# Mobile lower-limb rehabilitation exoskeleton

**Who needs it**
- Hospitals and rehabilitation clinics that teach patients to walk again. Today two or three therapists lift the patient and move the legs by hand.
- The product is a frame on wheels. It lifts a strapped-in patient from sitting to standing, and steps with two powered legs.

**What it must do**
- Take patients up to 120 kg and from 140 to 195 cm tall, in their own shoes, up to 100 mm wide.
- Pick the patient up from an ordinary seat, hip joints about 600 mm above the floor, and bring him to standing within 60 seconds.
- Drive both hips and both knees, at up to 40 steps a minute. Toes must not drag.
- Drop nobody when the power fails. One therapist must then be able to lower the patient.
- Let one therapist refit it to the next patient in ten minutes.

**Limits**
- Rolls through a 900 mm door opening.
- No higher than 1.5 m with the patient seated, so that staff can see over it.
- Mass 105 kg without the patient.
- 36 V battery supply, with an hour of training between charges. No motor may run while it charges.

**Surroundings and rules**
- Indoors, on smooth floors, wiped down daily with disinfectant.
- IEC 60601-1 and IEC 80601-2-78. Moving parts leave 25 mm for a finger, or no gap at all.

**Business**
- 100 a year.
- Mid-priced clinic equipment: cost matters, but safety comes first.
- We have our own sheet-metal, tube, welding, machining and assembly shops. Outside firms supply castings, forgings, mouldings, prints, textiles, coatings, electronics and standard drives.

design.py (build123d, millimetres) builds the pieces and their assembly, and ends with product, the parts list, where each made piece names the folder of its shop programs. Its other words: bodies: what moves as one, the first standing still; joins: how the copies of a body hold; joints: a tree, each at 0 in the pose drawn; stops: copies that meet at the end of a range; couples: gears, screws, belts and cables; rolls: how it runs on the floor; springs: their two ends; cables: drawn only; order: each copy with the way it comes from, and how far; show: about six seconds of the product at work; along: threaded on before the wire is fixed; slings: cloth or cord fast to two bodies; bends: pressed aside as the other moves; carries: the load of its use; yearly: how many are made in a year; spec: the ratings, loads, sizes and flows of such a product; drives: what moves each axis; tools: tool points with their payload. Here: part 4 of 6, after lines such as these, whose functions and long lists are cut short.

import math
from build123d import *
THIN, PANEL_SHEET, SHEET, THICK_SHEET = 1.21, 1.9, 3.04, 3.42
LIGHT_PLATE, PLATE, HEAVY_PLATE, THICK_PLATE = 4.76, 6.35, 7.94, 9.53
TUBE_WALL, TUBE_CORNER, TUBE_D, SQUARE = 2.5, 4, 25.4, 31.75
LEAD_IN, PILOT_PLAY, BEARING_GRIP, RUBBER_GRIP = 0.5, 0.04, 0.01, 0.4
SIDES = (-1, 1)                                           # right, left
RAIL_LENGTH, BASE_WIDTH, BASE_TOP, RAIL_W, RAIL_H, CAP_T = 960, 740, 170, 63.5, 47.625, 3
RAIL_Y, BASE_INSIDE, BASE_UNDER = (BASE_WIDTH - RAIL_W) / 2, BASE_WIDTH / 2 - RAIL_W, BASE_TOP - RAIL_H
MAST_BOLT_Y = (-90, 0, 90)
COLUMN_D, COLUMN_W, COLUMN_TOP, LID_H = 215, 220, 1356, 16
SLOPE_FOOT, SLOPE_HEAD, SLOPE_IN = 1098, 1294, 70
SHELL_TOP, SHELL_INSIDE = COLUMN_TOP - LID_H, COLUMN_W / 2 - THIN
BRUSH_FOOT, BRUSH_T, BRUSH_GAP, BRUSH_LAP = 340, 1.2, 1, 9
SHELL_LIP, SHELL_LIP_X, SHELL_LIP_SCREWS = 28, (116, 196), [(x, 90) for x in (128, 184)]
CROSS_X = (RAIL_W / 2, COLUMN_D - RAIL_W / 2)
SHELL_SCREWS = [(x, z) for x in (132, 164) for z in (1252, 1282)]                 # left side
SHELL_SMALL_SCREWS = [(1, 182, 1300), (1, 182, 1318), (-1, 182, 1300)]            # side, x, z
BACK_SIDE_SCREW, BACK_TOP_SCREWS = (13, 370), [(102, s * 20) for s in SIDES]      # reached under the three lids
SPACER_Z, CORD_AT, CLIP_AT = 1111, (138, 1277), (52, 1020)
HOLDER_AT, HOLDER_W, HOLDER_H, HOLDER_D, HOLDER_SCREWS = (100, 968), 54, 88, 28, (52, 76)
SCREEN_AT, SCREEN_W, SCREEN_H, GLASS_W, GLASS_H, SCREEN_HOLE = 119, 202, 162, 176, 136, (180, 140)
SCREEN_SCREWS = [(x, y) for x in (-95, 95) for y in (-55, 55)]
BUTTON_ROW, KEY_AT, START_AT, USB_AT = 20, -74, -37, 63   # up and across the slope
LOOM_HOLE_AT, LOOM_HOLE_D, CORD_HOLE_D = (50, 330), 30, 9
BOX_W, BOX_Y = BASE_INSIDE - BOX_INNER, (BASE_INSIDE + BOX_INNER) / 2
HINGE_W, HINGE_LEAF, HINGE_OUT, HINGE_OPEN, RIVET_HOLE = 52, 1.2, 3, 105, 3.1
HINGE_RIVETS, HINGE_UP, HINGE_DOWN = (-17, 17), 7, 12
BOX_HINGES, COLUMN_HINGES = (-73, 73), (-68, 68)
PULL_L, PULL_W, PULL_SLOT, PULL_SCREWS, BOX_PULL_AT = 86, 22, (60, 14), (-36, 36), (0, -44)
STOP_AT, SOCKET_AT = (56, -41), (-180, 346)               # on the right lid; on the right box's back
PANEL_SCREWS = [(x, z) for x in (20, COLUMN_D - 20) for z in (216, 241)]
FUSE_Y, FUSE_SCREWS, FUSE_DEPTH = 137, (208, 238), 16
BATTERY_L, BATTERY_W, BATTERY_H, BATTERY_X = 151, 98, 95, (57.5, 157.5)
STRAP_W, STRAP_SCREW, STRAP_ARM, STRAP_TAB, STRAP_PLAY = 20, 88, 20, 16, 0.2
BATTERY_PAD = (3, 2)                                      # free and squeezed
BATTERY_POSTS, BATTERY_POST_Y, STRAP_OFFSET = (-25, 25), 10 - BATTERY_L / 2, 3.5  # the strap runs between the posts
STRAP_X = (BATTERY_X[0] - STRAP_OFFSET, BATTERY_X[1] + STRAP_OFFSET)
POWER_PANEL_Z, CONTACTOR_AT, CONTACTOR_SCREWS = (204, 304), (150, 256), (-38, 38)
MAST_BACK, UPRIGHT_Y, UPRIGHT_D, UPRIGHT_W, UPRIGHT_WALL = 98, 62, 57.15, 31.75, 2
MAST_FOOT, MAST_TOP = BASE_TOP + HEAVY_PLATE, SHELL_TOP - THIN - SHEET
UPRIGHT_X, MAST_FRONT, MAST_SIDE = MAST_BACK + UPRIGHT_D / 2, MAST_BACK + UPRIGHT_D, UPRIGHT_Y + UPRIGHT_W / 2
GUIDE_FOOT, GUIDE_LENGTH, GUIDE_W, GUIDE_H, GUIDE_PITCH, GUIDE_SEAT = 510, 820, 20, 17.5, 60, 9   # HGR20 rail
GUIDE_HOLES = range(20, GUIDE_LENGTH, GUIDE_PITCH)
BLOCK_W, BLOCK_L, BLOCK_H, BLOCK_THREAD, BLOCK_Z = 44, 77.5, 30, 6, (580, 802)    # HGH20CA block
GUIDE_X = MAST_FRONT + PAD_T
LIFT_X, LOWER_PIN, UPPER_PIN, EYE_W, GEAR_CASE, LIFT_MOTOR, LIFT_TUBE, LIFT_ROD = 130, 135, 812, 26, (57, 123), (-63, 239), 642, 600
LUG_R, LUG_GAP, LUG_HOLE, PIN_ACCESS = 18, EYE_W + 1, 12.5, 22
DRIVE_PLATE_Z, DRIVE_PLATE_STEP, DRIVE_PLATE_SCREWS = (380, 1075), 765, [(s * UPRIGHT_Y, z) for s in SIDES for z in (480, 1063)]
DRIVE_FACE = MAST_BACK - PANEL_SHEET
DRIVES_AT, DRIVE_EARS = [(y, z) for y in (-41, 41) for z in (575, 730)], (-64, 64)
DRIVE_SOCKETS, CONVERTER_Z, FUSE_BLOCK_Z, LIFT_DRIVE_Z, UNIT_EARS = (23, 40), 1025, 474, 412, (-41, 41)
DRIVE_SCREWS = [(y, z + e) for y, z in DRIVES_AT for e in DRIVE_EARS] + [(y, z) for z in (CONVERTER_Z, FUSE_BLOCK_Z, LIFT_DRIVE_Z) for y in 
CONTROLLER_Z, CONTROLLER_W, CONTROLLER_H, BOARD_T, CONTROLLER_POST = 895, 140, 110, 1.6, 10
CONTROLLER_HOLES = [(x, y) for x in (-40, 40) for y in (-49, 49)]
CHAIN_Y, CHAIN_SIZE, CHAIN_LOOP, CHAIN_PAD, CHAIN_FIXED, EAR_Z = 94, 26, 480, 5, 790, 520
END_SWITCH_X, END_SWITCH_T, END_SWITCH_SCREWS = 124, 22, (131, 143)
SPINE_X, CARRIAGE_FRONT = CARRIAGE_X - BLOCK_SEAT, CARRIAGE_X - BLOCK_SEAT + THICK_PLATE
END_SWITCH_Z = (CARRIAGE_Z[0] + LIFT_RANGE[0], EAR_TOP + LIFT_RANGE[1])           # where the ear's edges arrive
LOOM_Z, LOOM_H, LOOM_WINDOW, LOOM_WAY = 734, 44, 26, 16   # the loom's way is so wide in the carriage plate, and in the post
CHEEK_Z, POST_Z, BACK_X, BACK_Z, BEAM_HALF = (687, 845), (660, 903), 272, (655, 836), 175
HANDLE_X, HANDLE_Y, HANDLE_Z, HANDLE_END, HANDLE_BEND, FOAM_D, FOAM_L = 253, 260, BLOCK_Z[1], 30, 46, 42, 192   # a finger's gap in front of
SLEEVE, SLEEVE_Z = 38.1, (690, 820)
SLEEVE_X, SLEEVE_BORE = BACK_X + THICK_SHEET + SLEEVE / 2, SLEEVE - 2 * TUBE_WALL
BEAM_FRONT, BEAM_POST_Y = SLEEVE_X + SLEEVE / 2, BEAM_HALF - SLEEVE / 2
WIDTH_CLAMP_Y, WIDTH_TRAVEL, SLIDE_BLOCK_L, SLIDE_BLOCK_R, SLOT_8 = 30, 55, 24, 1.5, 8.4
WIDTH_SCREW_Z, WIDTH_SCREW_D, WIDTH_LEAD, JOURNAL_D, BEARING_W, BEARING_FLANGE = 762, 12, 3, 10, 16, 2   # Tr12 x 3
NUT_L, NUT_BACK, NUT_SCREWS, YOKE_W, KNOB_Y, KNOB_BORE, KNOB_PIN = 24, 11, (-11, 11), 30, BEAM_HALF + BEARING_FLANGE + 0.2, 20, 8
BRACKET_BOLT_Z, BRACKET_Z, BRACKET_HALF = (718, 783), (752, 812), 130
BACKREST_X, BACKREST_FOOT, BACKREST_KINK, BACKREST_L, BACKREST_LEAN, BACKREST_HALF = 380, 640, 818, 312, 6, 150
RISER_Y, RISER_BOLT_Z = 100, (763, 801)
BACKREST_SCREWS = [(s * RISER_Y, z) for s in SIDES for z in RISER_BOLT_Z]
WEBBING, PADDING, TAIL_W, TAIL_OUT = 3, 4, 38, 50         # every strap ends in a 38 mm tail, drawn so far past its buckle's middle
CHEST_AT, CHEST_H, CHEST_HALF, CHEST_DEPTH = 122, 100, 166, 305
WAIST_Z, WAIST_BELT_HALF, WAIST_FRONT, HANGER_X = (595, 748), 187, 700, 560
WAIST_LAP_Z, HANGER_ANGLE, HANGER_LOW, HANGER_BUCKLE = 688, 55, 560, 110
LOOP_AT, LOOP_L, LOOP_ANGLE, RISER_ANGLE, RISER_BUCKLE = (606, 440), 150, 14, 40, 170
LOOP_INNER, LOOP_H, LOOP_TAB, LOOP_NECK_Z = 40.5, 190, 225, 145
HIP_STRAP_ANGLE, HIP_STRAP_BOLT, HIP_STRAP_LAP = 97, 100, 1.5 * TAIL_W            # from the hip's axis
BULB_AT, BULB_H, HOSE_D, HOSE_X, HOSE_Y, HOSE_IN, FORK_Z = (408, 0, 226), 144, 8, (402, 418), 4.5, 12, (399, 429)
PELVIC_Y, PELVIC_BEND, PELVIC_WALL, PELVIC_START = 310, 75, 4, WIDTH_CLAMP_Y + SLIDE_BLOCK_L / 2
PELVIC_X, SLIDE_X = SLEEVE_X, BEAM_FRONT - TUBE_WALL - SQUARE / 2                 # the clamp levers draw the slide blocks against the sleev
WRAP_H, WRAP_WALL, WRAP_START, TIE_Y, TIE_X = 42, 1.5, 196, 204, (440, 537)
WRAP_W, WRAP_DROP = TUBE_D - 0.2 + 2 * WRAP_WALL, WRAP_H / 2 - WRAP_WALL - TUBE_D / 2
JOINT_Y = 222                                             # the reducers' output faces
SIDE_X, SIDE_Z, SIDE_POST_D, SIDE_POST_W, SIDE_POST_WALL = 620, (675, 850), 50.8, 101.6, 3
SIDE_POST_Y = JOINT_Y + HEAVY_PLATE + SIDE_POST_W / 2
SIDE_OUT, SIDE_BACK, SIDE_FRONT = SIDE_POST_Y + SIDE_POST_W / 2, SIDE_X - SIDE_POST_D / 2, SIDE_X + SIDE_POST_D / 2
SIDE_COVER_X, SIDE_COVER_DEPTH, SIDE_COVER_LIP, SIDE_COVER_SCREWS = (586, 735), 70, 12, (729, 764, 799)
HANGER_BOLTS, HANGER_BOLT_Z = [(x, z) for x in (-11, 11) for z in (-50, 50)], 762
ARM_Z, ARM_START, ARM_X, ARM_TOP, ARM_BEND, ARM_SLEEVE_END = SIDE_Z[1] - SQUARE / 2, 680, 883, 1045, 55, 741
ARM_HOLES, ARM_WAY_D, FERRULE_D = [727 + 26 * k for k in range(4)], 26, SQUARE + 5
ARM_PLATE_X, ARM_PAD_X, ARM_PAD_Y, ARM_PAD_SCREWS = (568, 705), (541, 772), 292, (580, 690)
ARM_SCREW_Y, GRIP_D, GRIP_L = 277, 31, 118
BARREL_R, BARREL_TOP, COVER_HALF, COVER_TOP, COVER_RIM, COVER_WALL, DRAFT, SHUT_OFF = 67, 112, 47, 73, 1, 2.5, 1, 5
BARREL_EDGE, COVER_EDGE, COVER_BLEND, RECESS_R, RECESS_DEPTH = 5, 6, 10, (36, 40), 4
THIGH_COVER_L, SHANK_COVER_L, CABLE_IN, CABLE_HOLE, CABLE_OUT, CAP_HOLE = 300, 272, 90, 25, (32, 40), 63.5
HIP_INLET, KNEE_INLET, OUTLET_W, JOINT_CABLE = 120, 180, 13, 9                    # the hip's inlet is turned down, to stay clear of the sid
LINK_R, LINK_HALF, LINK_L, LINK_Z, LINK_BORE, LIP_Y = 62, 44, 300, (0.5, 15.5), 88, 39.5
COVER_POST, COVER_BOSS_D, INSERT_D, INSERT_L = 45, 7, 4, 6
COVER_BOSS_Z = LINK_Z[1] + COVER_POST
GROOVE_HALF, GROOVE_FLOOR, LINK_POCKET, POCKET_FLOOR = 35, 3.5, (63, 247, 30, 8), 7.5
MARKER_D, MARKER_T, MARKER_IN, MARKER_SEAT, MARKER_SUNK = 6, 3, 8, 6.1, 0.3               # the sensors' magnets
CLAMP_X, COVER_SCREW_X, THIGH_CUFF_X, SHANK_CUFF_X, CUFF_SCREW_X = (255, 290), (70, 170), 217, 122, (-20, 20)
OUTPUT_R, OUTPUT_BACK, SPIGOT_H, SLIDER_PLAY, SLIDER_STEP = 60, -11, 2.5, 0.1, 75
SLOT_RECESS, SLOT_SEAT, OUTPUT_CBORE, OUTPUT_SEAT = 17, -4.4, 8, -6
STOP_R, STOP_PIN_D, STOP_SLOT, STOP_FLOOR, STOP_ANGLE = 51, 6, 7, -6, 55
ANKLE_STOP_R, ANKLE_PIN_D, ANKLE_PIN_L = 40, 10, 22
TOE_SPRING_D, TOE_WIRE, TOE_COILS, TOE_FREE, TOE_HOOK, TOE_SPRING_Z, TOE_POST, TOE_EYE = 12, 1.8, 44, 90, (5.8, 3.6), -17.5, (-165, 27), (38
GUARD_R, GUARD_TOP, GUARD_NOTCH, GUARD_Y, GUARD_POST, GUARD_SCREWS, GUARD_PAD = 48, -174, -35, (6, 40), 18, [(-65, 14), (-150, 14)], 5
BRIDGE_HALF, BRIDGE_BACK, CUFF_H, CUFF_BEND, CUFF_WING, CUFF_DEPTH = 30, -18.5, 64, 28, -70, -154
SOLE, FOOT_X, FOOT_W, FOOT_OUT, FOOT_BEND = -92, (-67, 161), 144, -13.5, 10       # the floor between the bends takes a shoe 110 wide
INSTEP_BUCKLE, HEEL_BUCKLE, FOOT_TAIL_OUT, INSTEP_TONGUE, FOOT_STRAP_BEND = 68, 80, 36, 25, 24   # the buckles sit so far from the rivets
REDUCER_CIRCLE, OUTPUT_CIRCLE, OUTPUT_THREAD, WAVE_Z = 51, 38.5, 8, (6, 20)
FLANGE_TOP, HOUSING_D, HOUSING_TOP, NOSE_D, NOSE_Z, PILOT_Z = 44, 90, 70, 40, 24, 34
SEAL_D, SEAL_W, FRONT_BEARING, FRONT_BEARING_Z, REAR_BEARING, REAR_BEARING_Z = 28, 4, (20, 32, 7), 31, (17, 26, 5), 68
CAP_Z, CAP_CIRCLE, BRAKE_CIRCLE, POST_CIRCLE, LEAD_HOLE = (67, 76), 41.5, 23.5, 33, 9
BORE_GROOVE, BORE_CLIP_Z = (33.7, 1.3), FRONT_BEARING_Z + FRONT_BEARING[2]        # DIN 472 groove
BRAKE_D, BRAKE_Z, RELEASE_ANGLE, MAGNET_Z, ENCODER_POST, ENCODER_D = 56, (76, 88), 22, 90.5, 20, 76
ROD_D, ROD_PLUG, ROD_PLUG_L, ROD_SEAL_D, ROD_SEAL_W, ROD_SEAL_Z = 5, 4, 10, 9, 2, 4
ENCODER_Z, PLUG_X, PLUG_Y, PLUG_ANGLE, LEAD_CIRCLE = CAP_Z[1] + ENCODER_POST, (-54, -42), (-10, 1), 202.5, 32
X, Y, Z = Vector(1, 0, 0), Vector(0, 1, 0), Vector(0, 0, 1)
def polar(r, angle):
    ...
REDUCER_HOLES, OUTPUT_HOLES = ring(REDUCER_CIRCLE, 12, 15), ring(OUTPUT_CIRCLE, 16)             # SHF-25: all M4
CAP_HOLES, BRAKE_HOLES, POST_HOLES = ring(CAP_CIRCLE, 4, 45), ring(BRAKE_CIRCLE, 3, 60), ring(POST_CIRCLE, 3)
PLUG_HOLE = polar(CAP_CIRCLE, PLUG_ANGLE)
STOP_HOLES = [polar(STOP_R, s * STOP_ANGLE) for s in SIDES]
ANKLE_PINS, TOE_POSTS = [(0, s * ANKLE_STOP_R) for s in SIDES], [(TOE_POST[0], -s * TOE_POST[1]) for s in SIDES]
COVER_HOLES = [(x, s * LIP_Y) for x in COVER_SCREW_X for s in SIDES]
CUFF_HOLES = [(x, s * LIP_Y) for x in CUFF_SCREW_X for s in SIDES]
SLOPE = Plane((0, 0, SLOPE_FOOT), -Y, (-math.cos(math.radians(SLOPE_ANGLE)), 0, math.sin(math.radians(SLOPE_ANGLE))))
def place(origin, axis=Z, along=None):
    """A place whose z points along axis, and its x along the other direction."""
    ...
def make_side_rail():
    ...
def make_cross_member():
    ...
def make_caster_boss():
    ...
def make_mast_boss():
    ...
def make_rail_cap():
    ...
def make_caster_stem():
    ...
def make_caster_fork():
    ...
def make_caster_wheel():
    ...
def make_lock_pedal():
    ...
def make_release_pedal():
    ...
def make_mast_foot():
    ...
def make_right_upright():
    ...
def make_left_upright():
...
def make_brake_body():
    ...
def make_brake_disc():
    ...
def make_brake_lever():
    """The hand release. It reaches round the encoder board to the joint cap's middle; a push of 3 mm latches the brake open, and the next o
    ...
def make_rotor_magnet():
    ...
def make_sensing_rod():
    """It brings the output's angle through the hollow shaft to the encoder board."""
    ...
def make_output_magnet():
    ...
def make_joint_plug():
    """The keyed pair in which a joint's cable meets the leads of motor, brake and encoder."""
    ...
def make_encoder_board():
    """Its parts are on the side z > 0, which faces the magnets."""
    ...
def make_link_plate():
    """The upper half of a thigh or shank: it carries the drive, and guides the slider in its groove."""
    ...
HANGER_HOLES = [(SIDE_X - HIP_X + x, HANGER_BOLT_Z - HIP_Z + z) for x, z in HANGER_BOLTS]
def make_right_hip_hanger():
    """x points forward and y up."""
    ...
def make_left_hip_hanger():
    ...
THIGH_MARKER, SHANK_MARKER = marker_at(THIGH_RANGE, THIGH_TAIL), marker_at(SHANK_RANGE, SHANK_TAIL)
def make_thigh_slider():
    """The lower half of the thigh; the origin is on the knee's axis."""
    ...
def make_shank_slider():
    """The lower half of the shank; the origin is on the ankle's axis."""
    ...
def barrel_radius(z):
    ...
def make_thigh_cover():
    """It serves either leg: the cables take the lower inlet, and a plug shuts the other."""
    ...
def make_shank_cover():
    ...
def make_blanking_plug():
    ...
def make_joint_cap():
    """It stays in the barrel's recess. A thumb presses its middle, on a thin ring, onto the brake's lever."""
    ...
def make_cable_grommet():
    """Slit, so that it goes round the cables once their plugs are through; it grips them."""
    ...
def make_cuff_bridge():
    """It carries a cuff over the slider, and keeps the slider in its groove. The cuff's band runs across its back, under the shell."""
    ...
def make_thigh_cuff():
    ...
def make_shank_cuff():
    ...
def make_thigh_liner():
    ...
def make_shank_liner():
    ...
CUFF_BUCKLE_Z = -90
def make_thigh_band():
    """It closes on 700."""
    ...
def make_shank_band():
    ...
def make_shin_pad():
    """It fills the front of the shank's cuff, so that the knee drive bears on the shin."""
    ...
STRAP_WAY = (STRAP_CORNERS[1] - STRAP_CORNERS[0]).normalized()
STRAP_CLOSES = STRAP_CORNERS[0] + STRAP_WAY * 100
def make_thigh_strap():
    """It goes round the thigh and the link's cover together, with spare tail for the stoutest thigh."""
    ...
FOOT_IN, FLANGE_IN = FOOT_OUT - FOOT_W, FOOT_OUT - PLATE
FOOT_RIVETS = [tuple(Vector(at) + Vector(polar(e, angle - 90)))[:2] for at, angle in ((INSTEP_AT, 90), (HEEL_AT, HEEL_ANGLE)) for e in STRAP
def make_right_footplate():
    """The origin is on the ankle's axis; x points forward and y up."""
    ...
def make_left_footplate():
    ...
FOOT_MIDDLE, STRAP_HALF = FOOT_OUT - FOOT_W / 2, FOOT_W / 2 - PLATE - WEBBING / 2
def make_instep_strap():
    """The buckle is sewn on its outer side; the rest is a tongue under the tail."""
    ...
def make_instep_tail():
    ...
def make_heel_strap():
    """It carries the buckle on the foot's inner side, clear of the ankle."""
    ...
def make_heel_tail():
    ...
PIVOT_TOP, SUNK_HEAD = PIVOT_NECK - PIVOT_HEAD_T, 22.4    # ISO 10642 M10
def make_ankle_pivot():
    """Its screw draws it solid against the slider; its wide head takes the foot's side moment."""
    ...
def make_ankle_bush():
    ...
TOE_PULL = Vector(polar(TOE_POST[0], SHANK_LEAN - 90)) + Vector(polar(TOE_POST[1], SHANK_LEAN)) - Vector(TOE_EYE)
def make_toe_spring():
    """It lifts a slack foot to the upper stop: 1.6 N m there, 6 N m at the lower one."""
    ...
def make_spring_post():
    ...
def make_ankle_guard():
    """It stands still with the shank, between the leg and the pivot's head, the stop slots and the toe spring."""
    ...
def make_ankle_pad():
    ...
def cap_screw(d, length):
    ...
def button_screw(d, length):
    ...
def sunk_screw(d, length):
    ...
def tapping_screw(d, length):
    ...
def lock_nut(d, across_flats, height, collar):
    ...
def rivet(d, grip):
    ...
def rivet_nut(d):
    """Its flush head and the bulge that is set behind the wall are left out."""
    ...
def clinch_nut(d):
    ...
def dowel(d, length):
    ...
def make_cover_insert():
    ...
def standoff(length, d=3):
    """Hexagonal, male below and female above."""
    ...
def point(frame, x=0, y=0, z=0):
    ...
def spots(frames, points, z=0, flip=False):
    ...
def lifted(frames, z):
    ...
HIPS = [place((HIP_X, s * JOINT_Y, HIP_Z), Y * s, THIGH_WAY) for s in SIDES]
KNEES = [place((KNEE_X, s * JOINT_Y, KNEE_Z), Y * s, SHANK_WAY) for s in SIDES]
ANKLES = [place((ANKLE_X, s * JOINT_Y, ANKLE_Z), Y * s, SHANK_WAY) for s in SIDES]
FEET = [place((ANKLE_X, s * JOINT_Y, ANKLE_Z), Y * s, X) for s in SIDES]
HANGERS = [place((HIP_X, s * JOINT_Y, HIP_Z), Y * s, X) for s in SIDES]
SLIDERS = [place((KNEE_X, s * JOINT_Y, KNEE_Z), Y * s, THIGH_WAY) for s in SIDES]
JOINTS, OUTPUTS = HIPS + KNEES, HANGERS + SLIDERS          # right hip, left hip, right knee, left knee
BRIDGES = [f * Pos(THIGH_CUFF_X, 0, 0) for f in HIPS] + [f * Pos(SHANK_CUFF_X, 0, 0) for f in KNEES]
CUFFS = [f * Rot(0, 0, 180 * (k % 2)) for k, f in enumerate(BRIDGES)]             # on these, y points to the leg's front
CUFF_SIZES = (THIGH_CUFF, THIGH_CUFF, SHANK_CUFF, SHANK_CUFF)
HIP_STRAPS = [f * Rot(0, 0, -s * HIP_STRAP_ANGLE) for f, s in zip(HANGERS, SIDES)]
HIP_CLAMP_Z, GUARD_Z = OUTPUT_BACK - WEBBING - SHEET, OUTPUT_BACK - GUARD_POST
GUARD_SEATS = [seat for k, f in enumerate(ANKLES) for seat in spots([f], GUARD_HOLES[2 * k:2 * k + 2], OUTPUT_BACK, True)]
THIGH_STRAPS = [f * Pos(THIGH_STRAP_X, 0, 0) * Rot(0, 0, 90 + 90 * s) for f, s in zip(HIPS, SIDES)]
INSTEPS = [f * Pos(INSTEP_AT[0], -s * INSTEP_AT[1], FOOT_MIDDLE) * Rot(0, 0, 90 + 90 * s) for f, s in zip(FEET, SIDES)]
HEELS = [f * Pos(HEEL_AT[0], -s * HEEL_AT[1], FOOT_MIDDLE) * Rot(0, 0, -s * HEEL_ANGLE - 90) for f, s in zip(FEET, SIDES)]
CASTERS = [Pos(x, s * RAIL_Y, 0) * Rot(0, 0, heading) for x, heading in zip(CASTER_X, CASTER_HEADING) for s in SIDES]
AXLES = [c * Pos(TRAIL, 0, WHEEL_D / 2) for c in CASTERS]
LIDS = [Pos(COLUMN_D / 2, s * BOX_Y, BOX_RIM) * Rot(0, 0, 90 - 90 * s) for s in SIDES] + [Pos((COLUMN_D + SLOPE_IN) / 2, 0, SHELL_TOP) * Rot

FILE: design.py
LID_HALVES, LID_HINGES, LID_PULLS = (BOX_W / 2, BOX_W / 2, (COLUMN_D - SLOPE_IN) / 2), (BOX_HINGES, BOX_HINGES, COLUMN_HINGES), (BOX_PULL_AT, BOX_PULL_AT, COLUMN_PULL_AT)
HINGES = [f * Pos(x, half + HINGE_OUT, 0) for f, half, row in zip(LIDS, LID_HALVES, LID_HINGES) for x in row]
PULLS = [f * Pos(*at, LID_H) for f, at in zip(LIDS, LID_PULLS)]
STOP = LIDS[0] * Pos(-STOP_AT[0], -STOP_AT[1], LID_H)
SCREEN, KEY, START, USB = (Location(SLOPE) * Pos(*at) for at in ((0, SCREEN_AT), (KEY_AT, BUTTON_ROW), (START_AT, BUTTON_ROW), (USB_AT, BUTTON_ROW)))
SOCKET = place((0, *SOCKET_AT), -X, -Y)
SLOT_EDGES = [Pos(COLUMN_D - THIN - BRUSH_T / 2, 0, 0) * Rot(0, 0, 90 - 90 * s) for s in SIDES]
HOLDER = place((HOLDER_AT[0], -COLUMN_W / 2, HOLDER_AT[1]), -Y, X)
CLIP = place((CLIP_AT[0], -SHELL_INSIDE, CLIP_AT[1]), Y, X)
DRIVE_PLATE = place((DRIVE_FACE, 0, 0), -X, -Y)           # on the plate's rear face
CONTROLLER, LIFT_DRIVE, FUSE_BLOCK = DRIVE_PLATE * Pos(0, CONTROLLER_Z, CONTROLLER_POST), DRIVE_PLATE * Pos(0, LIFT_DRIVE_Z), DRIVE_PLATE * Pos(0, FUSE_BLOCK_Z)
POWER_PANEL = place((0, THIN + LIGHT_PLATE - BASE_INSIDE, 0), -Y, X)
CONTACTOR = POWER_PANEL * Pos(*CONTACTOR_AT) * Rot(0, 180, 0)
BOX_FLOOR = BASE_TOP + THIN
BATTERIES = [(BATTERY_X[k], STRAP_X[k], s * BOX_Y) for k, s in ((0, -1), (0, 1), (1, 1))]   # x, its strap's x, y

BACKREST = Pos(BACKREST_X, 0, BACKREST_KINK)
CHEST = BACKREST * Rot(0, -BACKREST_LEAN, 0) * Pos(0, 0, CHEST_AT)
LOOPS = Pos(LOOP_AT[0], 0, LOOP_AT[1]) * Rot(0, -LOOP_ANGLE, 0)
HANGER_STRAPS = [place((HANGER_X, s * PELVIC_Y, SLEEVE_Z[1]), X * s, Y * s) for s in SIDES]
WIDTH_SCREW, WRAP_Z, MID_BEND = place((SLEEVE_X, 0, WIDTH_SCREW_Z), Y, X), SLEEVE_Z[0] - WRAP_DROP, PELVIC_BEND - polar(PELVIC_BEND, 45)[0]
TIES = [place((x, s * y, WRAP_Z), (u, s * v, 0), -Z) for s in SIDES for x, y, u, v in ((PELVIC_X, TIE_Y, 0, 1), (PELVIC_X + MID_BEND, PELVIC_Y - MID_BEND, 1, 1), *[(x, PELVIC_Y, 1, 0) for x in TIE_X])]
TOE_SPRINGS = [place(point(f, TOE_EYE[0], -s * TOE_EYE[1], TOE_SPRING_Z), (TOE_PULL.X, 0, TOE_PULL.Y), Y) * Pos(0, 0, TOE_HOOK[0]) for f, s in zip(FEET, SIDES)]
HANDLES = [place((HANDLE_X, s * HANDLE_Y, HANDLE_Z), Z * -s, -X) for s in SIDES]
ARMS = [place((ARM_X, s * PELVIC_Y, ARM_Z), Y, Z) for s in SIDES]
ARM_PAD_Z, HINGE_GRIP, FOOT_GRIP = SIDE_Z[1] + SHEET, THIN + HINGE_LEAF, PLATE + WEBBING
WIDTH_CLAMPS, LENGTH_CLAMPS = [place((BEAM_FRONT + THICK_SHEET, s * WIDTH_CLAMP_Y, z), X, Y * s) for s in SIDES for z in SLEEVE_Z], spots(JOINTS, [(x, 0) for x in CLAMP_X], SLOT_SEAT, True)
HANGER_SEATS = [seat for f, s in zip(HANGERS, SIDES) for seat in spots([f], [(x, -s * y) for x, y in HANGER_HOLES], OUTPUT_BACK, True)]
CARRIAGE_SEATS, WASHER_T = [place((CARRIAGE_FRONT, y, z), X) for y, z in CARRIAGE_HOLES], {5: 1, 8: 1.6}
BUCKLES = [CHEST * place((CHEST_DEPTH + WEBBING, 0, 0), X, -Y),                   # on a buckle, x points to the tail's end
           *[f * place((0, front + t / 2 + PADDING, CUFF_BUCKLE_Z), Y, Z) for f, (back, front, t) in zip(CUFFS, CUFF_SIZES)],
           *[f * place((0, STRAP_CLOSES.X, STRAP_CLOSES.Y), (0, -STRAP_WAY.Y, STRAP_WAY.X), (0, -STRAP_WAY.X, -STRAP_WAY.Y)) * Pos(0, 0, WEBBING / 2) for f in THIGH_STRAPS],
           *[f * place((0, up, side * (STRAP_HALF + WEBBING / 2)), Z * side, -Y) for frames, up, side in ((INSTEPS, INSTEP_BUCKLE, 1), (HEELS, HEEL_BUCKLE, -1)) for f in frames]]
HARNESS_BUCKLES = [place((WAIST_FRONT + PADDING, 0, WAIST_BUCKLE_Z), X, -Y),
                   *[LOOPS * place((LOOP_L - TAIL_W / 2, s * LOOP_MIDDLE, LOOP_H + PADDING / 2), Z, Y * s) for s in SIDES],
                   *[f * place(on_hanger(HANGER_BUCKLE, HANGER_LEG - WEBBING / 2), HANGER_WAY.cross(Z), -HANGER_WAY) for f in HANGER_STRAPS],
                   *[place((RISER_CLOSES.X, s * RISER_Y, RISER_CLOSES.Y), (-RISER_WAY.Y, 0, RISER_WAY.X), (RISER_WAY.X, 0, RISER_WAY.Y)) for s in SIDES]]


def inlet(joint, angle, slit):
    return joint * place((*polar(barrel_radius(CABLE_IN - CABLE_HOLE / 2 - 2.5), angle), CABLE_IN), (*polar(1, angle), 0), slit)


INLETS = [inlet(f, s * HIP_INLET, Z) for f, s in zip(HIPS, SIDES)] + [inlet(f, KNEE_INLET, Y) for f in KNEES]
SPARE_INLETS = [inlet(f, -s * HIP_INLET, Z) for f, s in zip(HIPS, SIDES)]


def copies_at(piece, places):
    return [p * piece for p in places]


if __name__ == "__main__":
    assembly = Compound(children=[
        *copies_at(make_side_rail(), [Pos(0, s * RAIL_Y, BASE_TOP - RAIL_H / 2) for s in SIDES]),  # Side rail
        *copies_at(make_cross_member(), [Pos(x, 0, BASE_TOP - RAIL_H / 2) * Rot(0, 0, 180 * k) for k, x in enumerate(CROSS_X)]),  # Cross member
        *copies_at(make_caster_boss(), lifted(CASTERS, BASE_UNDER)),  # Caster boss
        *copies_at(make_mast_boss(), [place((x, y, BASE_TOP), -Z) for x in CROSS_X for y in MAST_BOLT_Y]),  # Mast boss
        *copies_at(rivet_nut(5), [Pos(x, s * BOX_Y + e * STRAP_SCREW, BASE_TOP) for x in STRAP_X for s in SIDES for e in SIDES]),  # Box rivet nut
        *copies_at(make_rail_cap(), [place((x, s * RAIL_Y, BASE_TOP - RAIL_H / 2), out) for x, out in ((0, -X), (RAIL_LENGTH, X)) for s in SIDES]),  # Rail cap
        *copies_at(make_caster_stem(), CASTERS),  # Caster stem
        *copies_at(make_caster_fork(), CASTERS),  # Caster fork
        *copies_at(make_caster_wheel(), [a * Rot(90, 0, 0) for a in AXLES]),  # Caster wheel
        *copies_at(make_lock_pedal(), AXLES),  # Lock pedal
        *copies_at(make_release_pedal(), AXLES),  # Release pedal

        Pos(0, 0, BASE_TOP) * make_mast_foot(),  # Mast foot-1
        Pos(UPRIGHT_X, -UPRIGHT_Y, MAST_FOOT) * make_right_upright(),  # Right upright-1
        Pos(UPRIGHT_X, UPRIGHT_Y, MAST_FOOT) * make_left_upright(),  # Left upright-1
        *copies_at(make_rail_pad(), [Pos(MAST_FRONT, s * UPRIGHT_Y, GUIDE_FOOT) for s in SIDES]),  # Rail pad
        *copies_at(rivet_nut(5), [place((MAST_BACK, y, z), -X) for y, z in DRIVE_PLATE_SCREWS]),  # Plate rivet nut
        *copies_at(rivet_nut(4), [place((x, -MAST_SIDE, z), -Y) for z in END_SWITCH_Z for x in END_SWITCH_SCREWS]),  # Switch rivet nut
        *copies_at(make_gusset(), [Pos(MAST_BACK, s * UPRIGHT_Y, MAST_FOOT) for s in SIDES]),  # Gusset
        Pos(0, 0, MAST_TOP) * make_mast_head(),  # Mast head-1
        *copies_at(clinch_nut(6), [place((x, SHELL_INSIDE - SHEET, z), -Y) for x, z in SHELL_SCREWS]),  # Shell clinch nut
        *copies_at(clinch_nut(4), [place((x, s * (SHELL_INSIDE - SHEET), z), Y * -s) for s, x, z in SHELL_SMALL_SCREWS] + [place((x, y, MAST_TOP), -Z) for x, y in HEAD_SCREWS]),  # Head clinch nut
        place((UPRIGHT_X, SHELL_INSIDE, SPACER_Z), -Y) * make_shell_spacer(),  # Shell spacer-1
        *copies_at(make_lift_lug(), [place((LIFT_X, s * (LUG_GAP + PLATE) / 2, LOWER_PIN), Y, Z) for s in SIDES]),  # Lift lug
        *copies_at(cap_screw(10, 25), [Pos(x, y, MAST_FOOT) for x in CROSS_X for y in MAST_BOLT_Y]),  # Mast screw
        *copies_at(make_guide_rail(), [Pos(GUIDE_X, s * UPRIGHT_Y, GUIDE_FOOT) for s in SIDES]),  # Guide rail
        *copies_at(cap_screw(5, 16), [place((GUIDE_X + GUIDE_SEAT, s * UPRIGHT_Y, GUIDE_FOOT + z), X) for s in SIDES for z in GUIDE_HOLES]),  # Rail screw
        *copies_at(make_guide_block(), [Pos(GUIDE_X, s * UPRIGHT_Y, z) for s in SIDES for z in BLOCK_Z]),  # Guide block
        Pos(LIFT_X, 0, LOWER_PIN) * make_actuator_case(),  # Lift actuator case-1
        Pos(LIFT_X, 0, LOWER_PIN) * make_lowering_lever(),  # Lowering lever-1
        Pos(LIFT_X, 0, UPPER_PIN) * make_actuator_rod(),  # Lift actuator rod-1
        *copies_at(cap_screw(12, 60), [place((LIFT_X, LUG_GAP / 2 + PLATE, z), Y) for z in (LOWER_PIN, UPPER_PIN)]),  # Lift bolt
        *copies_at(lock_nut(12, 18, 10.8, 14.4), [place((LIFT_X, -LUG_GAP / 2 - PLATE, z), -Y) for z in (LOWER_PIN, UPPER_PIN)]),  # Lift nut
        *copies_at(make_end_switch(), [Pos(UPRIGHT_X, -MAST_SIDE, z) for z in END_SWITCH_Z]),  # End switch
        *copies_at(cap_screw(4, 30), [place((x, -MAST_SIDE - END_SWITCH_T, z), -Y) for z in END_SWITCH_Z for x in END_SWITCH_SCREWS]),  # End switch screw
        Pos(sum(CHAIN_X) / 2, CHAIN_Y, CHAIN_LOOP) * make_drag_chain(),  # Drag chain-1
        *copies_at(make_chain_bracket(), [Pos(x, CHAIN_Y, z) for x, z in zip(CHAIN_X, (CHAIN_FIXED, EAR_Z))]),  # Chain bracket
        *copies_at(button_screw(4, 8), [place((MAST_BACK, CHAIN_Y, CHAIN_FIXED + z), X) for z in CHAIN_SCREWS]),  # Chain anchor screw
        *copies_at(cap_screw(4, 14), [place((CARRIAGE_FRONT, CHAIN_Y, EAR_Z + z), X) for z in CHAIN_SCREWS]),  # Chain end screw

        place((DRIVE_FACE, 0, 0), X, Y) * make_drive_plate(),  # Drive plate-1
        *copies_at(clinch_nut(4), spots([DRIVE_PLATE], DRIVE_SCREWS, -PANEL_SHEET, True)),  # Drive clinch nut
        *copies_at(clinch_nut(3), spots([CONTROLLER], CONTROLLER_HOLES, -CONTROLLER_POST - PANEL_SHEET, True)),  # Board clinch nut
        *copies_at(button_screw(5, 10), spots([DRIVE_PLATE], DRIVE_PLATE_SCREWS)),  # Drive plate screw
        *copies_at(make_servo_drive(), spots([DRIVE_PLATE], DRIVES_AT)),  # Servo drive
        DRIVE_PLATE * Pos(0, CONVERTER_Z) * make_converter(),  # Converter-1
        LIFT_DRIVE * make_lift_drive(),  # Lift drive-1
        FUSE_BLOCK * make_fuse_block(),  # Fuse block-1
        *copies_at(button_screw(4, 6), spots([DRIVE_PLATE], DRIVE_SCREWS, 2)),  # Drive screw
        *copies_at(standoff(CONTROLLER_POST), spots([CONTROLLER], CONTROLLER_HOLES, -CONTROLLER_POST)),  # Controller standoff
        CONTROLLER * make_controller_board(),  # Controller board-1
        *copies_at(button_screw(3, 6), spots([CONTROLLER], CONTROLLER_HOLES, BOARD_T)),  # Controller screw

        Pos() * make_right_column_shell(),  # Right column shell-1
        Pos() * make_left_column_shell(),  # Left column shell-1
        Pos() * make_column_back(),  # Column back-1
        *copies_at(clinch_nut(4), [place((BACK_SIDE_SCREW[0], s * (SHELL_INSIDE - THIN), BACK_SIDE_SCREW[1]), Y * -s) for s in SIDES]),  # Back clinch nut
        *copies_at(button_screw(4, 8), [place((BACK_SIDE_SCREW[0], s * COLUMN_W / 2, BACK_SIDE_SCREW[1]), Y * s) for s in SIDES] + [Pos(x, y, SHELL_TOP) for x, y in BACK_TOP_SCREWS]),  # Back screw
        *copies_at(make_slot_brush(), SLOT_EDGES),  # Slot brush
        *copies_at(make_slot_flap(), SLOT_EDGES),  # Slot flap
        *copies_at(button_screw(6, 10), [place((x, COLUMN_W / 2, z), Y) for x, z in SHELL_SCREWS + [(UPRIGHT_X, SPACER_Z)]]),  # Shell screw
        *copies_at(button_screw(4, 8), [place((x, s * COLUMN_W / 2, z), Y * s) for s, x, z in SHELL_SMALL_SCREWS] + [Pos(x, s * y, SHELL_TOP) for s in SIDES for x, y in SHELL_LIP_SCREWS]),  # Small shell screw
        SCREEN * make_screen_housing(),  # Screen housing-1
        SCREEN * make_screen_glass(),  # Screen glass-1
        *copies_at(button_screw(3, 6), spots([SCREEN], SCREEN_SCREWS, -THIN, True)),  # Screen screw
        KEY * make_key_switch(),  # Key switch-1
        START * make_start_button(),  # Start button-1
        USB * make_usb_socket(),  # USB socket-1
        *copies_at(make_small_panel_nut(), spots([KEY, START], [(0, 0)], -THIN, True)),  # Small panel nut
        *copies_at(make_large_panel_nut(), spots([USB, SOCKET, STOP], [(0, 0)], -THIN, True)),  # Large panel nut
        *copies_at(make_loom_grommet(), [place((LOOM_HOLE_AT[0], s * COLUMN_W / 2, LOOM_HOLE_AT[1]), Y * s) for s in SIDES]),  # Loom grommet
        place((CORD_AT[0], -COLUMN_W / 2, CORD_AT[1]), -Y) * make_cord_grommet(),  # Cord grommet-1
        CLIP * make_cord_clip(),  # Cord clip-1
        HOLDER * make_pendant_holder(),  # Pendant holder-1
        HOLDER * Pos(0, 14, 6) * make_pendant(),  # Pendant-1
        *copies_at(tapping_screw(3.5, 9.5), spots([HOLDER], [(0, y) for y in HOLDER_SCREWS], 3)),  # Holder screw
        CLIP * Pos(0, 0, -THIN) * Rot(180, 0, 0) * button_screw(4, 10),  # Clip screw-1
        CLIP * Pos(0, 0, 1.5) * lock_nut(4, 7, 3.2, 5),  # Clip nut-1

        Pos(0, -BOX_Y, BASE_TOP) * make_right_box_wall(),  # Right box wall-1
        Pos(0, BOX_Y, BASE_TOP) * make_left_box_wall(),  # Left box wall-1
        *copies_at(make_box_front(), [Pos(COLUMN_D, s * (BOX_Y - THIN / 2), BASE_TOP) for s in SIDES]),  # Box front
        *copies_at(make_box_floor(), [Pos(COLUMN_D / 2, s * BOX_Y, BASE_TOP) for s in SIDES]),  # Box floor
        LIDS[0] * make_right_lid(),  # Right lid-1
        LIDS[1] * make_left_lid(),  # Left lid-1
        LIDS[2] * make_column_lid(),  # Column lid-1
        *copies_at(make_hinge_fixed_leaf(), HINGES),  # Hinge fixed leaf
        *copies_at(make_hinge_lid_leaf(), HINGES),  # Hinge lid leaf
        *copies_at(rivet(3, HINGE_GRIP), [h * place((x, HINGE_LEAF - HINGE_OUT, z), Y) for z in (-HINGE_DOWN, HINGE_UP) for h in HINGES for x in HINGE_RIVETS]),  # Hinge rivet
        *copies_at(make_lid_pull(), PULLS),  # Lid pull
        *copies_at(button_screw(3, 5), spots(PULLS, [(e, 0) for e in PULL_SCREWS], -THIN, True)),  # Pull screw
        STOP * make_stop_button(),  # Emergency stop button-1
        STOP * make_stop_guard(),  # Stop button guard-1
        SOCKET * make_charging_socket(),  # Charging socket-1
        *copies_at(make_battery(), [Pos(x, y, BOX_FLOOR) for x, at, y in BATTERIES]),  # Battery
        *copies_at(make_terminal_boot(), [Pos(x + e, y + BATTERY_POST_Y, BOX_FLOOR + BATTERY_H) for x, at, y in BATTERIES for e in BATTERY_POSTS]),  # Terminal boot
        *copies_at(make_battery_strap(), [Pos(at, y, BOX_FLOOR) * Rot(0, 0, 180 * (at > x)) for x, at, y in BATTERIES]),  # Battery strap
        *copies_at(make_battery_pad(), [Pos(at, y, BOX_FLOOR + BATTERY_H + BATTERY_PAD[1]) for x, at, y in BATTERIES]),  # Battery pad
        *copies_at(cap_screw(5, 12), [Pos(at, y + s * STRAP_SCREW, BOX_FLOOR + THIN) for x, at, y in BATTERIES for s in SIDES] + [Pos(STRAP_X[1], s * STRAP_SCREW - BOX_Y, BOX_FLOOR) for s in SIDES]),  # Box screw
        POWER_PANEL * make_power_panel(),  # Power panel-1
        *copies_at(button_screw(4, 6), spots([POWER_PANEL], PANEL_SCREWS, LIGHT_PLATE + THIN)),  # Panel screw
        CONTACTOR * make_contactor(),  # Contactor-1
        *copies_at(button_screw(4, 8), spots([CONTACTOR], [(0, y) for y in CONTACTOR_SCREWS], 4)),  # Contactor screw
        place((THIN, FUSE_Y, sum(FUSE_SCREWS) / 2), X, Y) * make_fuse_holder(),  # Fuse holder-1
        *copies_at(button_screw(3, 6), [place((0, FUSE_Y, z), -X) for z in FUSE_SCREWS]),  # Fuse holder screw

        place((SPINE_X, 0, 0), X, Y) * make_carriage_plate(),  # Carriage plate-1
        *copies_at(plain_ring(5.3, 10, 0, WASHER_T[5]), CARRIAGE_SEATS),  # Carriage washer
        *copies_at(cap_screw(5, 14), lifted(CARRIAGE_SEATS, WASHER_T[5])),  # Carriage screw
        *copies_at(make_carriage_rib(), [Pos(SPINE_X, s * (LUG_GAP + PLATE) / 2, 0) for s in SIDES]),  # Carriage rib
        *copies_at(make_carriage_cheek(), [Pos(CARRIAGE_FRONT, s * (SQUARE + PLATE) / 2, 0) for s in SIDES]),  # Carriage cheek
        Pos(BACK_X - SQUARE / 2, 0, POST_Z[0]) * make_carriage_post(),  # Carriage post-1
        place((BACK_X, 0, 0), X, Y) * make_beam_plate(),  # Beam plate-1
        place((CARRIAGE_FRONT, 0, LOOM_Z), X, Y) * make_window_grommet(),  # Window grommet-1
        place((BACK_X + THICK_SHEET, 0, LOOM_Z), X) * make_loom_sleeve(),  # Loom sleeve-1
        *copies_at(make_width_sleeve(), [place((SLEEVE_X, 0, z), X, Y) for z in SLEEVE_Z]),  # Width sleeve
        *copies_at(make_sleeve_liner(), [place((SLEEVE_X, s * BEAM_HALF, z), Y * s, X * e) for s in SIDES for e in SIDES for z in SLEEVE_Z]),  # Sleeve liner
        Pos(SLEEVE_X, -BEAM_POST_Y, BEAM_POST_Z[0]) * make_beam_post(),  # Beam post-1
        Pos(SLEEVE_X, BEAM_POST_Y, BEAM_POST_Z[0]) * make_knob_post(),  # Knob post-1
        WIDTH_SCREW * Pos(0, 0, BEAM_POST_Y) * make_screw_bearing(),  # Screw bearing-1
        WIDTH_SCREW * make_width_lead_screw(),  # Width lead screw-1
        WIDTH_SCREW * Pos(0, 0, KNOB_Y) * make_width_knob(),  # Width knob-1
        WIDTH_SCREW * place((-10, 0, KNOB_Y + KNOB_PIN), X) * dowel(3, 20),  # Knob pin-1
        *copies_at(make_width_nut(), [WIDTH_SCREW * Pos(0, 0, s * WIDTH_CLAMP_Y) for s in SIDES]),  # Width nut
        place((BACK_X + THICK_SHEET, 0, WIDTH_SCREW_Z), X, Y) * make_width_sensor(),  # Width sensor-1
        place((SLEEVE_X - NUT_BACK, -WIDTH_CLAMP_Y, WIDTH_SCREW_Z), X) * make_sensor_magnet(),  # Width magnet-1
        *copies_at(make_width_yoke(), [place((BEAM_FRONT, s * WIDTH_CLAMP_Y, 0), X, Y) for s in SIDES]),  # Width yoke
        *copies_at(cap_screw(5, 12), [place((BEAM_FRONT + THICK_SHEET, s * WIDTH_CLAMP_Y, WIDTH_SCREW_Z + z), X) for s in SIDES for z in NUT_SCREWS]),  # Yoke screw
        *copies_at(make_push_handle(), HANDLES),  # Push handle
        *copies_at(make_handle_foam(), [place((HANDLE_END, s * HANDLE_Y, HANDLE_Z), X) for s in SIDES]),  # Handle foam
        *copies_at(make_handle_plug(), [place((HANDLE_END, s * HANDLE_Y, HANDLE_Z), -X) for s in SIDES]),  # Handle plug
        Pos(BEAM_FRONT, 0, BRACKET_Z[0]) * make_back_bracket(),  # Back bracket-1
        *copies_at(button_screw(6, 55), [place((BACK_X, s * BEAM_POST_Y, z), -X) for s in SIDES for z in BRACKET_BOLT_Z]),  # Bracket screw
        *copies_at(lock_nut(6, 10, 5.2, 7), [place((BEAM_FRONT + LIGHT_PLATE, s * BEAM_POST_Y, z), X) for s in SIDES for z in BRACKET_BOLT_Z]),  # Bracket nut
        BACKREST * make_back_shell(),  # Back shell-1
        *copies_at(make_rear_strap(), [Pos(0, s * RISER_Y, 0) for s in SIDES]),  # Rear strap
        *copies_at(make_strap_clamp(), [place((SHELL_FRONT + WEBBING, s * RISER_Y, 0), X, Y) for s in SIDES] + [f * Pos(HIP_STRAP_BOLT - RISER_BOLT_Z[0], 0, HIP_CLAMP_Z) * Rot(0, 0, -90) for f in HIP_STRAPS]),  # Strap clamp
        *copies_at(button_screw(6, 25), [place((SHELL_FRONT + WEBBING + SHEET, y, z), X) for y, z in BACKREST_SCREWS]),  # Back shell screw
        *copies_at(lock_nut(6, 10, 5.2, 7), [place((BACKREST_X - LIGHT_PLATE, y, z), -X) for y, z in BACKREST_SCREWS]),  # Back shell nut
        BACKREST * make_back_cushion(),  # Back cushion-1
        CHEST * make_chest_belt(),  # Chest belt-1
        Pos(WAIST_BACK, 0, 0) * make_waist_belt(),  # Waist belt-1
        LOOPS * make_right_leg_loop(),  # Right leg loop-1
        LOOPS * make_left_leg_loop(),  # Left leg loop-1

        *copies_at(make_hanger_strap(), HANGER_STRAPS),  # Hanger strap
        *copies_at(make_hip_strap(), HIP_STRAPS),  # Hip strap
        *copies_at(button_screw(6, 16), spots(HIP_STRAPS, [(x, 0) for x in HIP_STRAP_BOLTS], HIP_CLAMP_Z, True)),  # Hip strap screw
        *copies_at(make_harness_buckle(), HARNESS_BUCKLES),  # Harness buckle
        *copies_at(make_buckle(), BUCKLES),  # Buckle
        Pos(0, -HOSE_Y, 0) * make_right_pad_hose(),  # Right pad hose-1
        Pos(0, HOSE_Y, 0) * make_left_pad_hose(),  # Left pad hose-1
        Pos(BULB_AT[0], 0, 0) * make_hose_fork(),  # Hose fork-1
        Pos(BULB_AT[0], 0, 0) * make_bulb_hose(),  # Bulb hose-1
        Pos(*BULB_AT) * make_pump_bulb(),  # Pump bulb-1

        *copies_at(make_pelvic_tube(), [place((PELVIC_X, s * PELVIC_Y, z), Z * s) for s in SIDES for z in SLEEVE_Z]),  # Pelvic tube
        *copies_at(make_slide_block(), [place((SLIDE_X, s * WIDTH_CLAMP_Y, z), Y) for s in SIDES for z in SLEEVE_Z]),  # Slide block
        *copies_at(make_clamp_lever(), lifted(WIDTH_CLAMPS, WASHER_T[8])),  # Clamp lever
        *copies_at(plain_ring(8.4, 16, 0, WASHER_T[8]), WIDTH_CLAMPS + HANGER_SEATS + LENGTH_CLAMPS),  # Washer
        *copies_at(make_loom_wrap(), [place((PELVIC_X, s * PELVIC_Y, WRAP_Z), Z * s) for s in SIDES]),  # Loom wrap
        *copies_at(make_cable_tie(), TIES),  # Cable tie
        Pos(SIDE_X, -SIDE_POST_Y, SIDE_Z[0]) * make_right_side_post(),  # Right side post-1
        Pos(SIDE_X, SIDE_POST_Y, SIDE_Z[0]) * make_left_side_post(),  # Left side post-1
        *copies_at(rivet_nut(6), [place((SIDE_X, s * SIDE_OUT, z), Y * s) for s in SIDES for z in SIDE_COVER_SCREWS]),  # Cover rivet nut
        *copies_at(make_hanger_pad(), [place((SIDE_X, s * JOINT_Y, HANGER_BOLT_Z), Y * s) for s in SIDES]),  # Hanger pad
        *copies_at(make_arm_sleeve(), [place((SIDE_FRONT, s * PELVIC_Y, ARM_Z), X, Y) for s in SIDES]),  # Arm sleeve
        *copies_at(make_arm_plate(), [place((SIDE_X, s * SIDE_POST_Y, SIDE_Z[1] + SHEET / 2), Z * s) for s in SIDES]),  # Arm plate
        *copies_at(make_arm_tube(), ARMS),  # Arm tube
        *copies_at(button_screw(6, 45), [place((ARM_HOLES[0], s * (PELVIC_Y + FERRULE_D / 2), ARM_Z), Y * s) for s in SIDES]),  # Arm screw
        *copies_at(lock_nut(6, 10, 5.2, 7), [place((ARM_HOLES[0], s * (PELVIC_Y - FERRULE_D / 2), ARM_Z), Y * -s) for s in SIDES]),  # Arm nut
        *copies_at(make_arm_ferrule(), [place((ARM_SLEEVE_END, s * PELVIC_Y, ARM_Z), X) for s in SIDES]),  # Arm ferrule
        *copies_at(make_hand_grip(), [Pos(ARM_X, s * PELVIC_Y, ARM_TOP) for s in SIDES]),  # Hand grip
        *copies_at(make_arm_pad(), [Pos(sum(ARM_PAD_X) / 2, s * ARM_PAD_Y, ARM_PAD_Z) for s in SIDES]),  # Arm pad
        *copies_at(button_screw(5, 10), [place((x, s * ARM_SCREW_Y, SIDE_Z[1]), -Z) for s in SIDES for x in ARM_PAD_SCREWS]),  # Arm pad screw
        Pos(SIDE_X, -SIDE_OUT, SIDE_Z[0]) * make_right_side_cover(),  # Right side cover-1
        Pos(SIDE_X, SIDE_OUT, SIDE_Z[0]) * make_left_side_cover(),  # Left side cover-1
        *copies_at(button_screw(6, 12), [place((SIDE_X, s * (SIDE_OUT + THIN), z), Y * s) for s in SIDES for z in SIDE_COVER_SCREWS]),  # Side cover screw
        HANGERS[0] * make_right_hip_hanger(),  # Right hip hanger-1
        HANGERS[1] * make_left_hip_hanger(),  # Left hip hanger-1
        *copies_at(cap_screw(8, 25), lifted(HANGER_SEATS, WASHER_T[8])),  # Hanger screw

        *copies_at(make_circular_spline(), OUTPUTS),  # Circular spline
        *copies_at(make_flexspline(), JOINTS),  # Flexspline
        *copies_at(make_wave_generator(), JOINTS),  # Wave generator
        *copies_at(make_output_o_ring(), lifted(OUTPUTS, 0.6)),  # Output O-ring
        *copies_at(cap_screw(4, 12), spots(OUTPUTS, OUTPUT_HOLES, OUTPUT_SEAT, True)),  # Output screw
        *copies_at(make_sensing_rod(), OUTPUTS),  # Sensing rod
        *copies_at(make_output_magnet(), lifted(OUTPUTS, MAGNET_Z)),  # Output encoder magnet
        *copies_at(make_joint_housing(), JOINTS),  # Joint housing
        *copies_at(cap_screw(4, 40), spots(JOINTS, REDUCER_HOLES, FLANGE_TOP)),  # Reducer screw
        *copies_at(make_shaft_seal(), lifted(JOINTS, NOSE_Z)),  # Shaft seal
        *copies_at(make_front_inner_ring(), lifted(JOINTS, FRONT_BEARING_Z)),  # Front bearing inner ring
        *copies_at(make_front_outer_ring(), lifted(JOINTS, FRONT_BEARING_Z)),  # Front bearing outer ring
        *copies_at(make_rear_inner_ring(), lifted(JOINTS, REAR_BEARING_Z)),  # Rear bearing inner ring
        *copies_at(make_rear_outer_ring(), lifted(JOINTS, REAR_BEARING_Z)),  # Rear bearing outer ring
        *copies_at(make_preload_spring(), lifted(JOINTS, REAR_BEARING_Z + REAR_BEARING[2])),  # Preload wave washer
        *copies_at(make_rotor_shaft(), JOINTS),  # Rotor shaft
        *copies_at(make_rod_seal(), lifted(JOINTS, ROD_SEAL_Z)),  # Rod seal
        *copies_at(make_shaft_key(), [j * Pos(floor, 0, z) for j in JOINTS for z, floor in KEY_SEATS]),  # Shaft key
        *copies_at(make_circlip(), lifted(JOINTS, WAVE_Z[0] - 1)),  # Circlip
        *copies_at(make_bore_circlip(), lifted(JOINTS, BORE_CLIP_Z)),  # Bore circlip
        *copies_at(make_motor_stator(), JOINTS),  # Motor stator
        *copies_at(make_motor_rotor(), JOINTS),  # Motor rotor
        *copies_at(make_end_cap(), JOINTS),  # End cap
        *copies_at(cap_screw(3, 12), spots(JOINTS, CAP_HOLES, CAP_Z[1])),  # End cap screw
        *copies_at(plain_ring(LEAD_HOLE - 3.6, LEAD_HOLE + RUBBER_GRIP, CAP_Z[0], CAP_Z[1] - 0.5), spots(JOINTS, [(-LEAD_CIRCLE, 0)])),  # Lead grommet
        *copies_at(make_brake_body(), JOINTS),  # Brake body
        *copies_at(make_brake_disc(), JOINTS),  # Brake disc
        *copies_at(make_brake_lever(), [j * Rot(0, 0, RELEASE_ANGLE) for j in JOINTS]),  # Brake lever
        *copies_at(cap_screw(3, 20), spots(JOINTS, BRAKE_HOLES, BRAKE_Z[1])),  # Brake screw
        *copies_at(make_joint_plug(), JOINTS),  # Joint plug
        *copies_at(button_screw(3, 6), spots(JOINTS, [PLUG_HOLE], CAP_Z[1] + 2)),  # Plug screw
        *copies_at(make_rotor_magnet(), JOINTS),  # Rotor encoder magnet
        *copies_at(standoff(ENCODER_POST), spots(JOINTS, POST_HOLES, CAP_Z[1])),  # Encoder standoff
        *copies_at(make_encoder_board(), spots(JOINTS, [(0, 0)], ENCODER_Z + BOARD_T, True)),  # Encoder board
        *copies_at(button_screw(3, 6), spots(JOINTS, POST_HOLES, ENCODER_Z + BOARD_T)),  # Encoder screw

        *copies_at(make_link_plate(), JOINTS),  # Link plate
        *copies_at(dowel(STOP_PIN_D, 18), [j * Pos(*STOP_HOLES[1 - k % 2], STOP_FLOOR + 1) for k, j in enumerate(JOINTS)]),  # Stop pin
        *copies_at(make_thigh_slider(), SLIDERS),  # Thigh slider
        *copies_at(make_shank_slider(), ANKLES),  # Shank slider
        *copies_at(make_length_sensor(), lifted(JOINTS, POCKET_FLOOR)),  # Length sensor
        *copies_at(make_sensor_magnet(), spots(SLIDERS, [THIGH_MARKER], GROOVE_FLOOR - MARKER_SUNK) + spots(ANKLES, [SHANK_MARKER], GROOVE_FLOOR - MARKER_SUNK)),  # Length magnet
        *copies_at(button_screw(8, 20), lifted(LENGTH_CLAMPS, WASHER_T[8])),  # Length clamp screw
        *copies_at(make_thigh_cover(), HIPS),  # Thigh cover
        *copies_at(make_shank_cover(), KNEES),  # Shank cover
        *copies_at(make_cable_grommet(), INLETS),  # Cable grommet
        *copies_at(make_blanking_plug(), SPARE_INLETS),  # Blanking plug
        *copies_at(make_joint_cap(), lifted(JOINTS, BARREL_TOP - RECESS_DEPTH)),  # Joint cap
        *copies_at(make_cover_insert(), spots(JOINTS, COVER_HOLES, COVER_BOSS_Z, True)),  # Cover insert
        *copies_at(standoff(COVER_POST), spots(JOINTS, COVER_HOLES, COVER_BOSS_Z, True)),  # Cover standoff
        *copies_at(button_screw(3, 20), spots(JOINTS, COVER_HOLES, LINK_Z[0], True)),  # Cover screw
        *copies_at(make_cuff_bridge(), BRIDGES),  # Cuff bridge
        *copies_at(make_thigh_cuff(), CUFFS[:2]),  # Thigh cuff
        *copies_at(make_shank_cuff(), CUFFS[2:]),  # Shank cuff
        *copies_at(button_screw(4, 35), [seat for f, (back, front, t) in zip(BRIDGES, CUFF_SIZES) for seat in spots([f], CUFF_HOLES, BRIDGE_BACK - t, True)]),  # Cuff screw
        *copies_at(make_thigh_liner(), CUFFS[:2]),  # Thigh liner
        *copies_at(make_shank_liner(), CUFFS[2:]),  # Shank liner
        *copies_at(make_thigh_band(), CUFFS[:2]),  # Thigh band
        *copies_at(make_shank_band(), CUFFS[2:]),  # Shank band
        *copies_at(make_shin_pad(), CUFFS[2:]),  # Shin pad
        *copies_at(make_thigh_strap(), THIGH_STRAPS),  # Thigh strap
        FEET[0] * make_right_footplate(),  # Right footplate-1
        FEET[1] * make_left_footplate(),  # Left footplate-1
        *copies_at(make_ankle_bush(), [a * end for a in ANKLES for end in (Pos(0, 0, FOOT_OUT) * Rot(180, 0, 0), Pos(0, 0, FLANGE_IN))]),  # Ankle bush
        *copies_at(make_ankle_pivot(), ANKLES),  # Ankle pivot
        *copies_at(sunk_screw(10, 30), spots(ANKLES, [(0, 0)], PIVOT_TOP, True)),  # Ankle screw
        *copies_at(dowel(ANKLE_PIN_D, ANKLE_PIN_L), spots(ANKLES, ANKLE_PINS, FLANGE_IN)),  # Ankle stop pin
        *copies_at(make_spring_post(), [a * Pos(*at, OUTPUT_BACK) * Rot(180, 0, 0) for a, at in zip(ANKLES, TOE_POSTS)]),  # Spring post
        *copies_at(make_toe_spring(), TOE_SPRINGS),  # Toe spring
        *copies_at(standoff(GUARD_POST, 4), GUARD_SEATS),  # Guard standoff
        *copies_at(make_ankle_guard(), [a * Pos(0, 0, GUARD_Z - PANEL_SHEET / 2) * Rot(180 * k, 0, 0) for k, a in enumerate(ANKLES)]),  # Ankle guard
        *copies_at(button_screw(4, 8), lifted(GUARD_SEATS, GUARD_POST + PANEL_SHEET)),  # Guard screw
        *copies_at(make_ankle_pad(), [a * Pos(0, 0, GUARD_Z - PANEL_SHEET - GUARD_PAD / 2) * Rot(180 * k, 0, 0) for k, a in enumerate(ANKLES)]),  # Ankle pad
        *copies_at(make_instep_strap(), INSTEPS),  # Instep strap
        *copies_at(make_instep_tail(), INSTEPS),  # Instep tail
        *copies_at(make_heel_strap(), HEELS),  # Heel strap
        *copies_at(make_heel_tail(), HEELS),  # Heel tail
        *copies_at(rivet(4, FOOT_GRIP), [f * Pos(x, -s * y, z) for f, s in zip(FEET, SIDES) for x, y in FOOT_RIVETS for z in (FOOT_OUT, FOOT_IN + FOOT_GRIP)]),  # Strap rivet
    ])
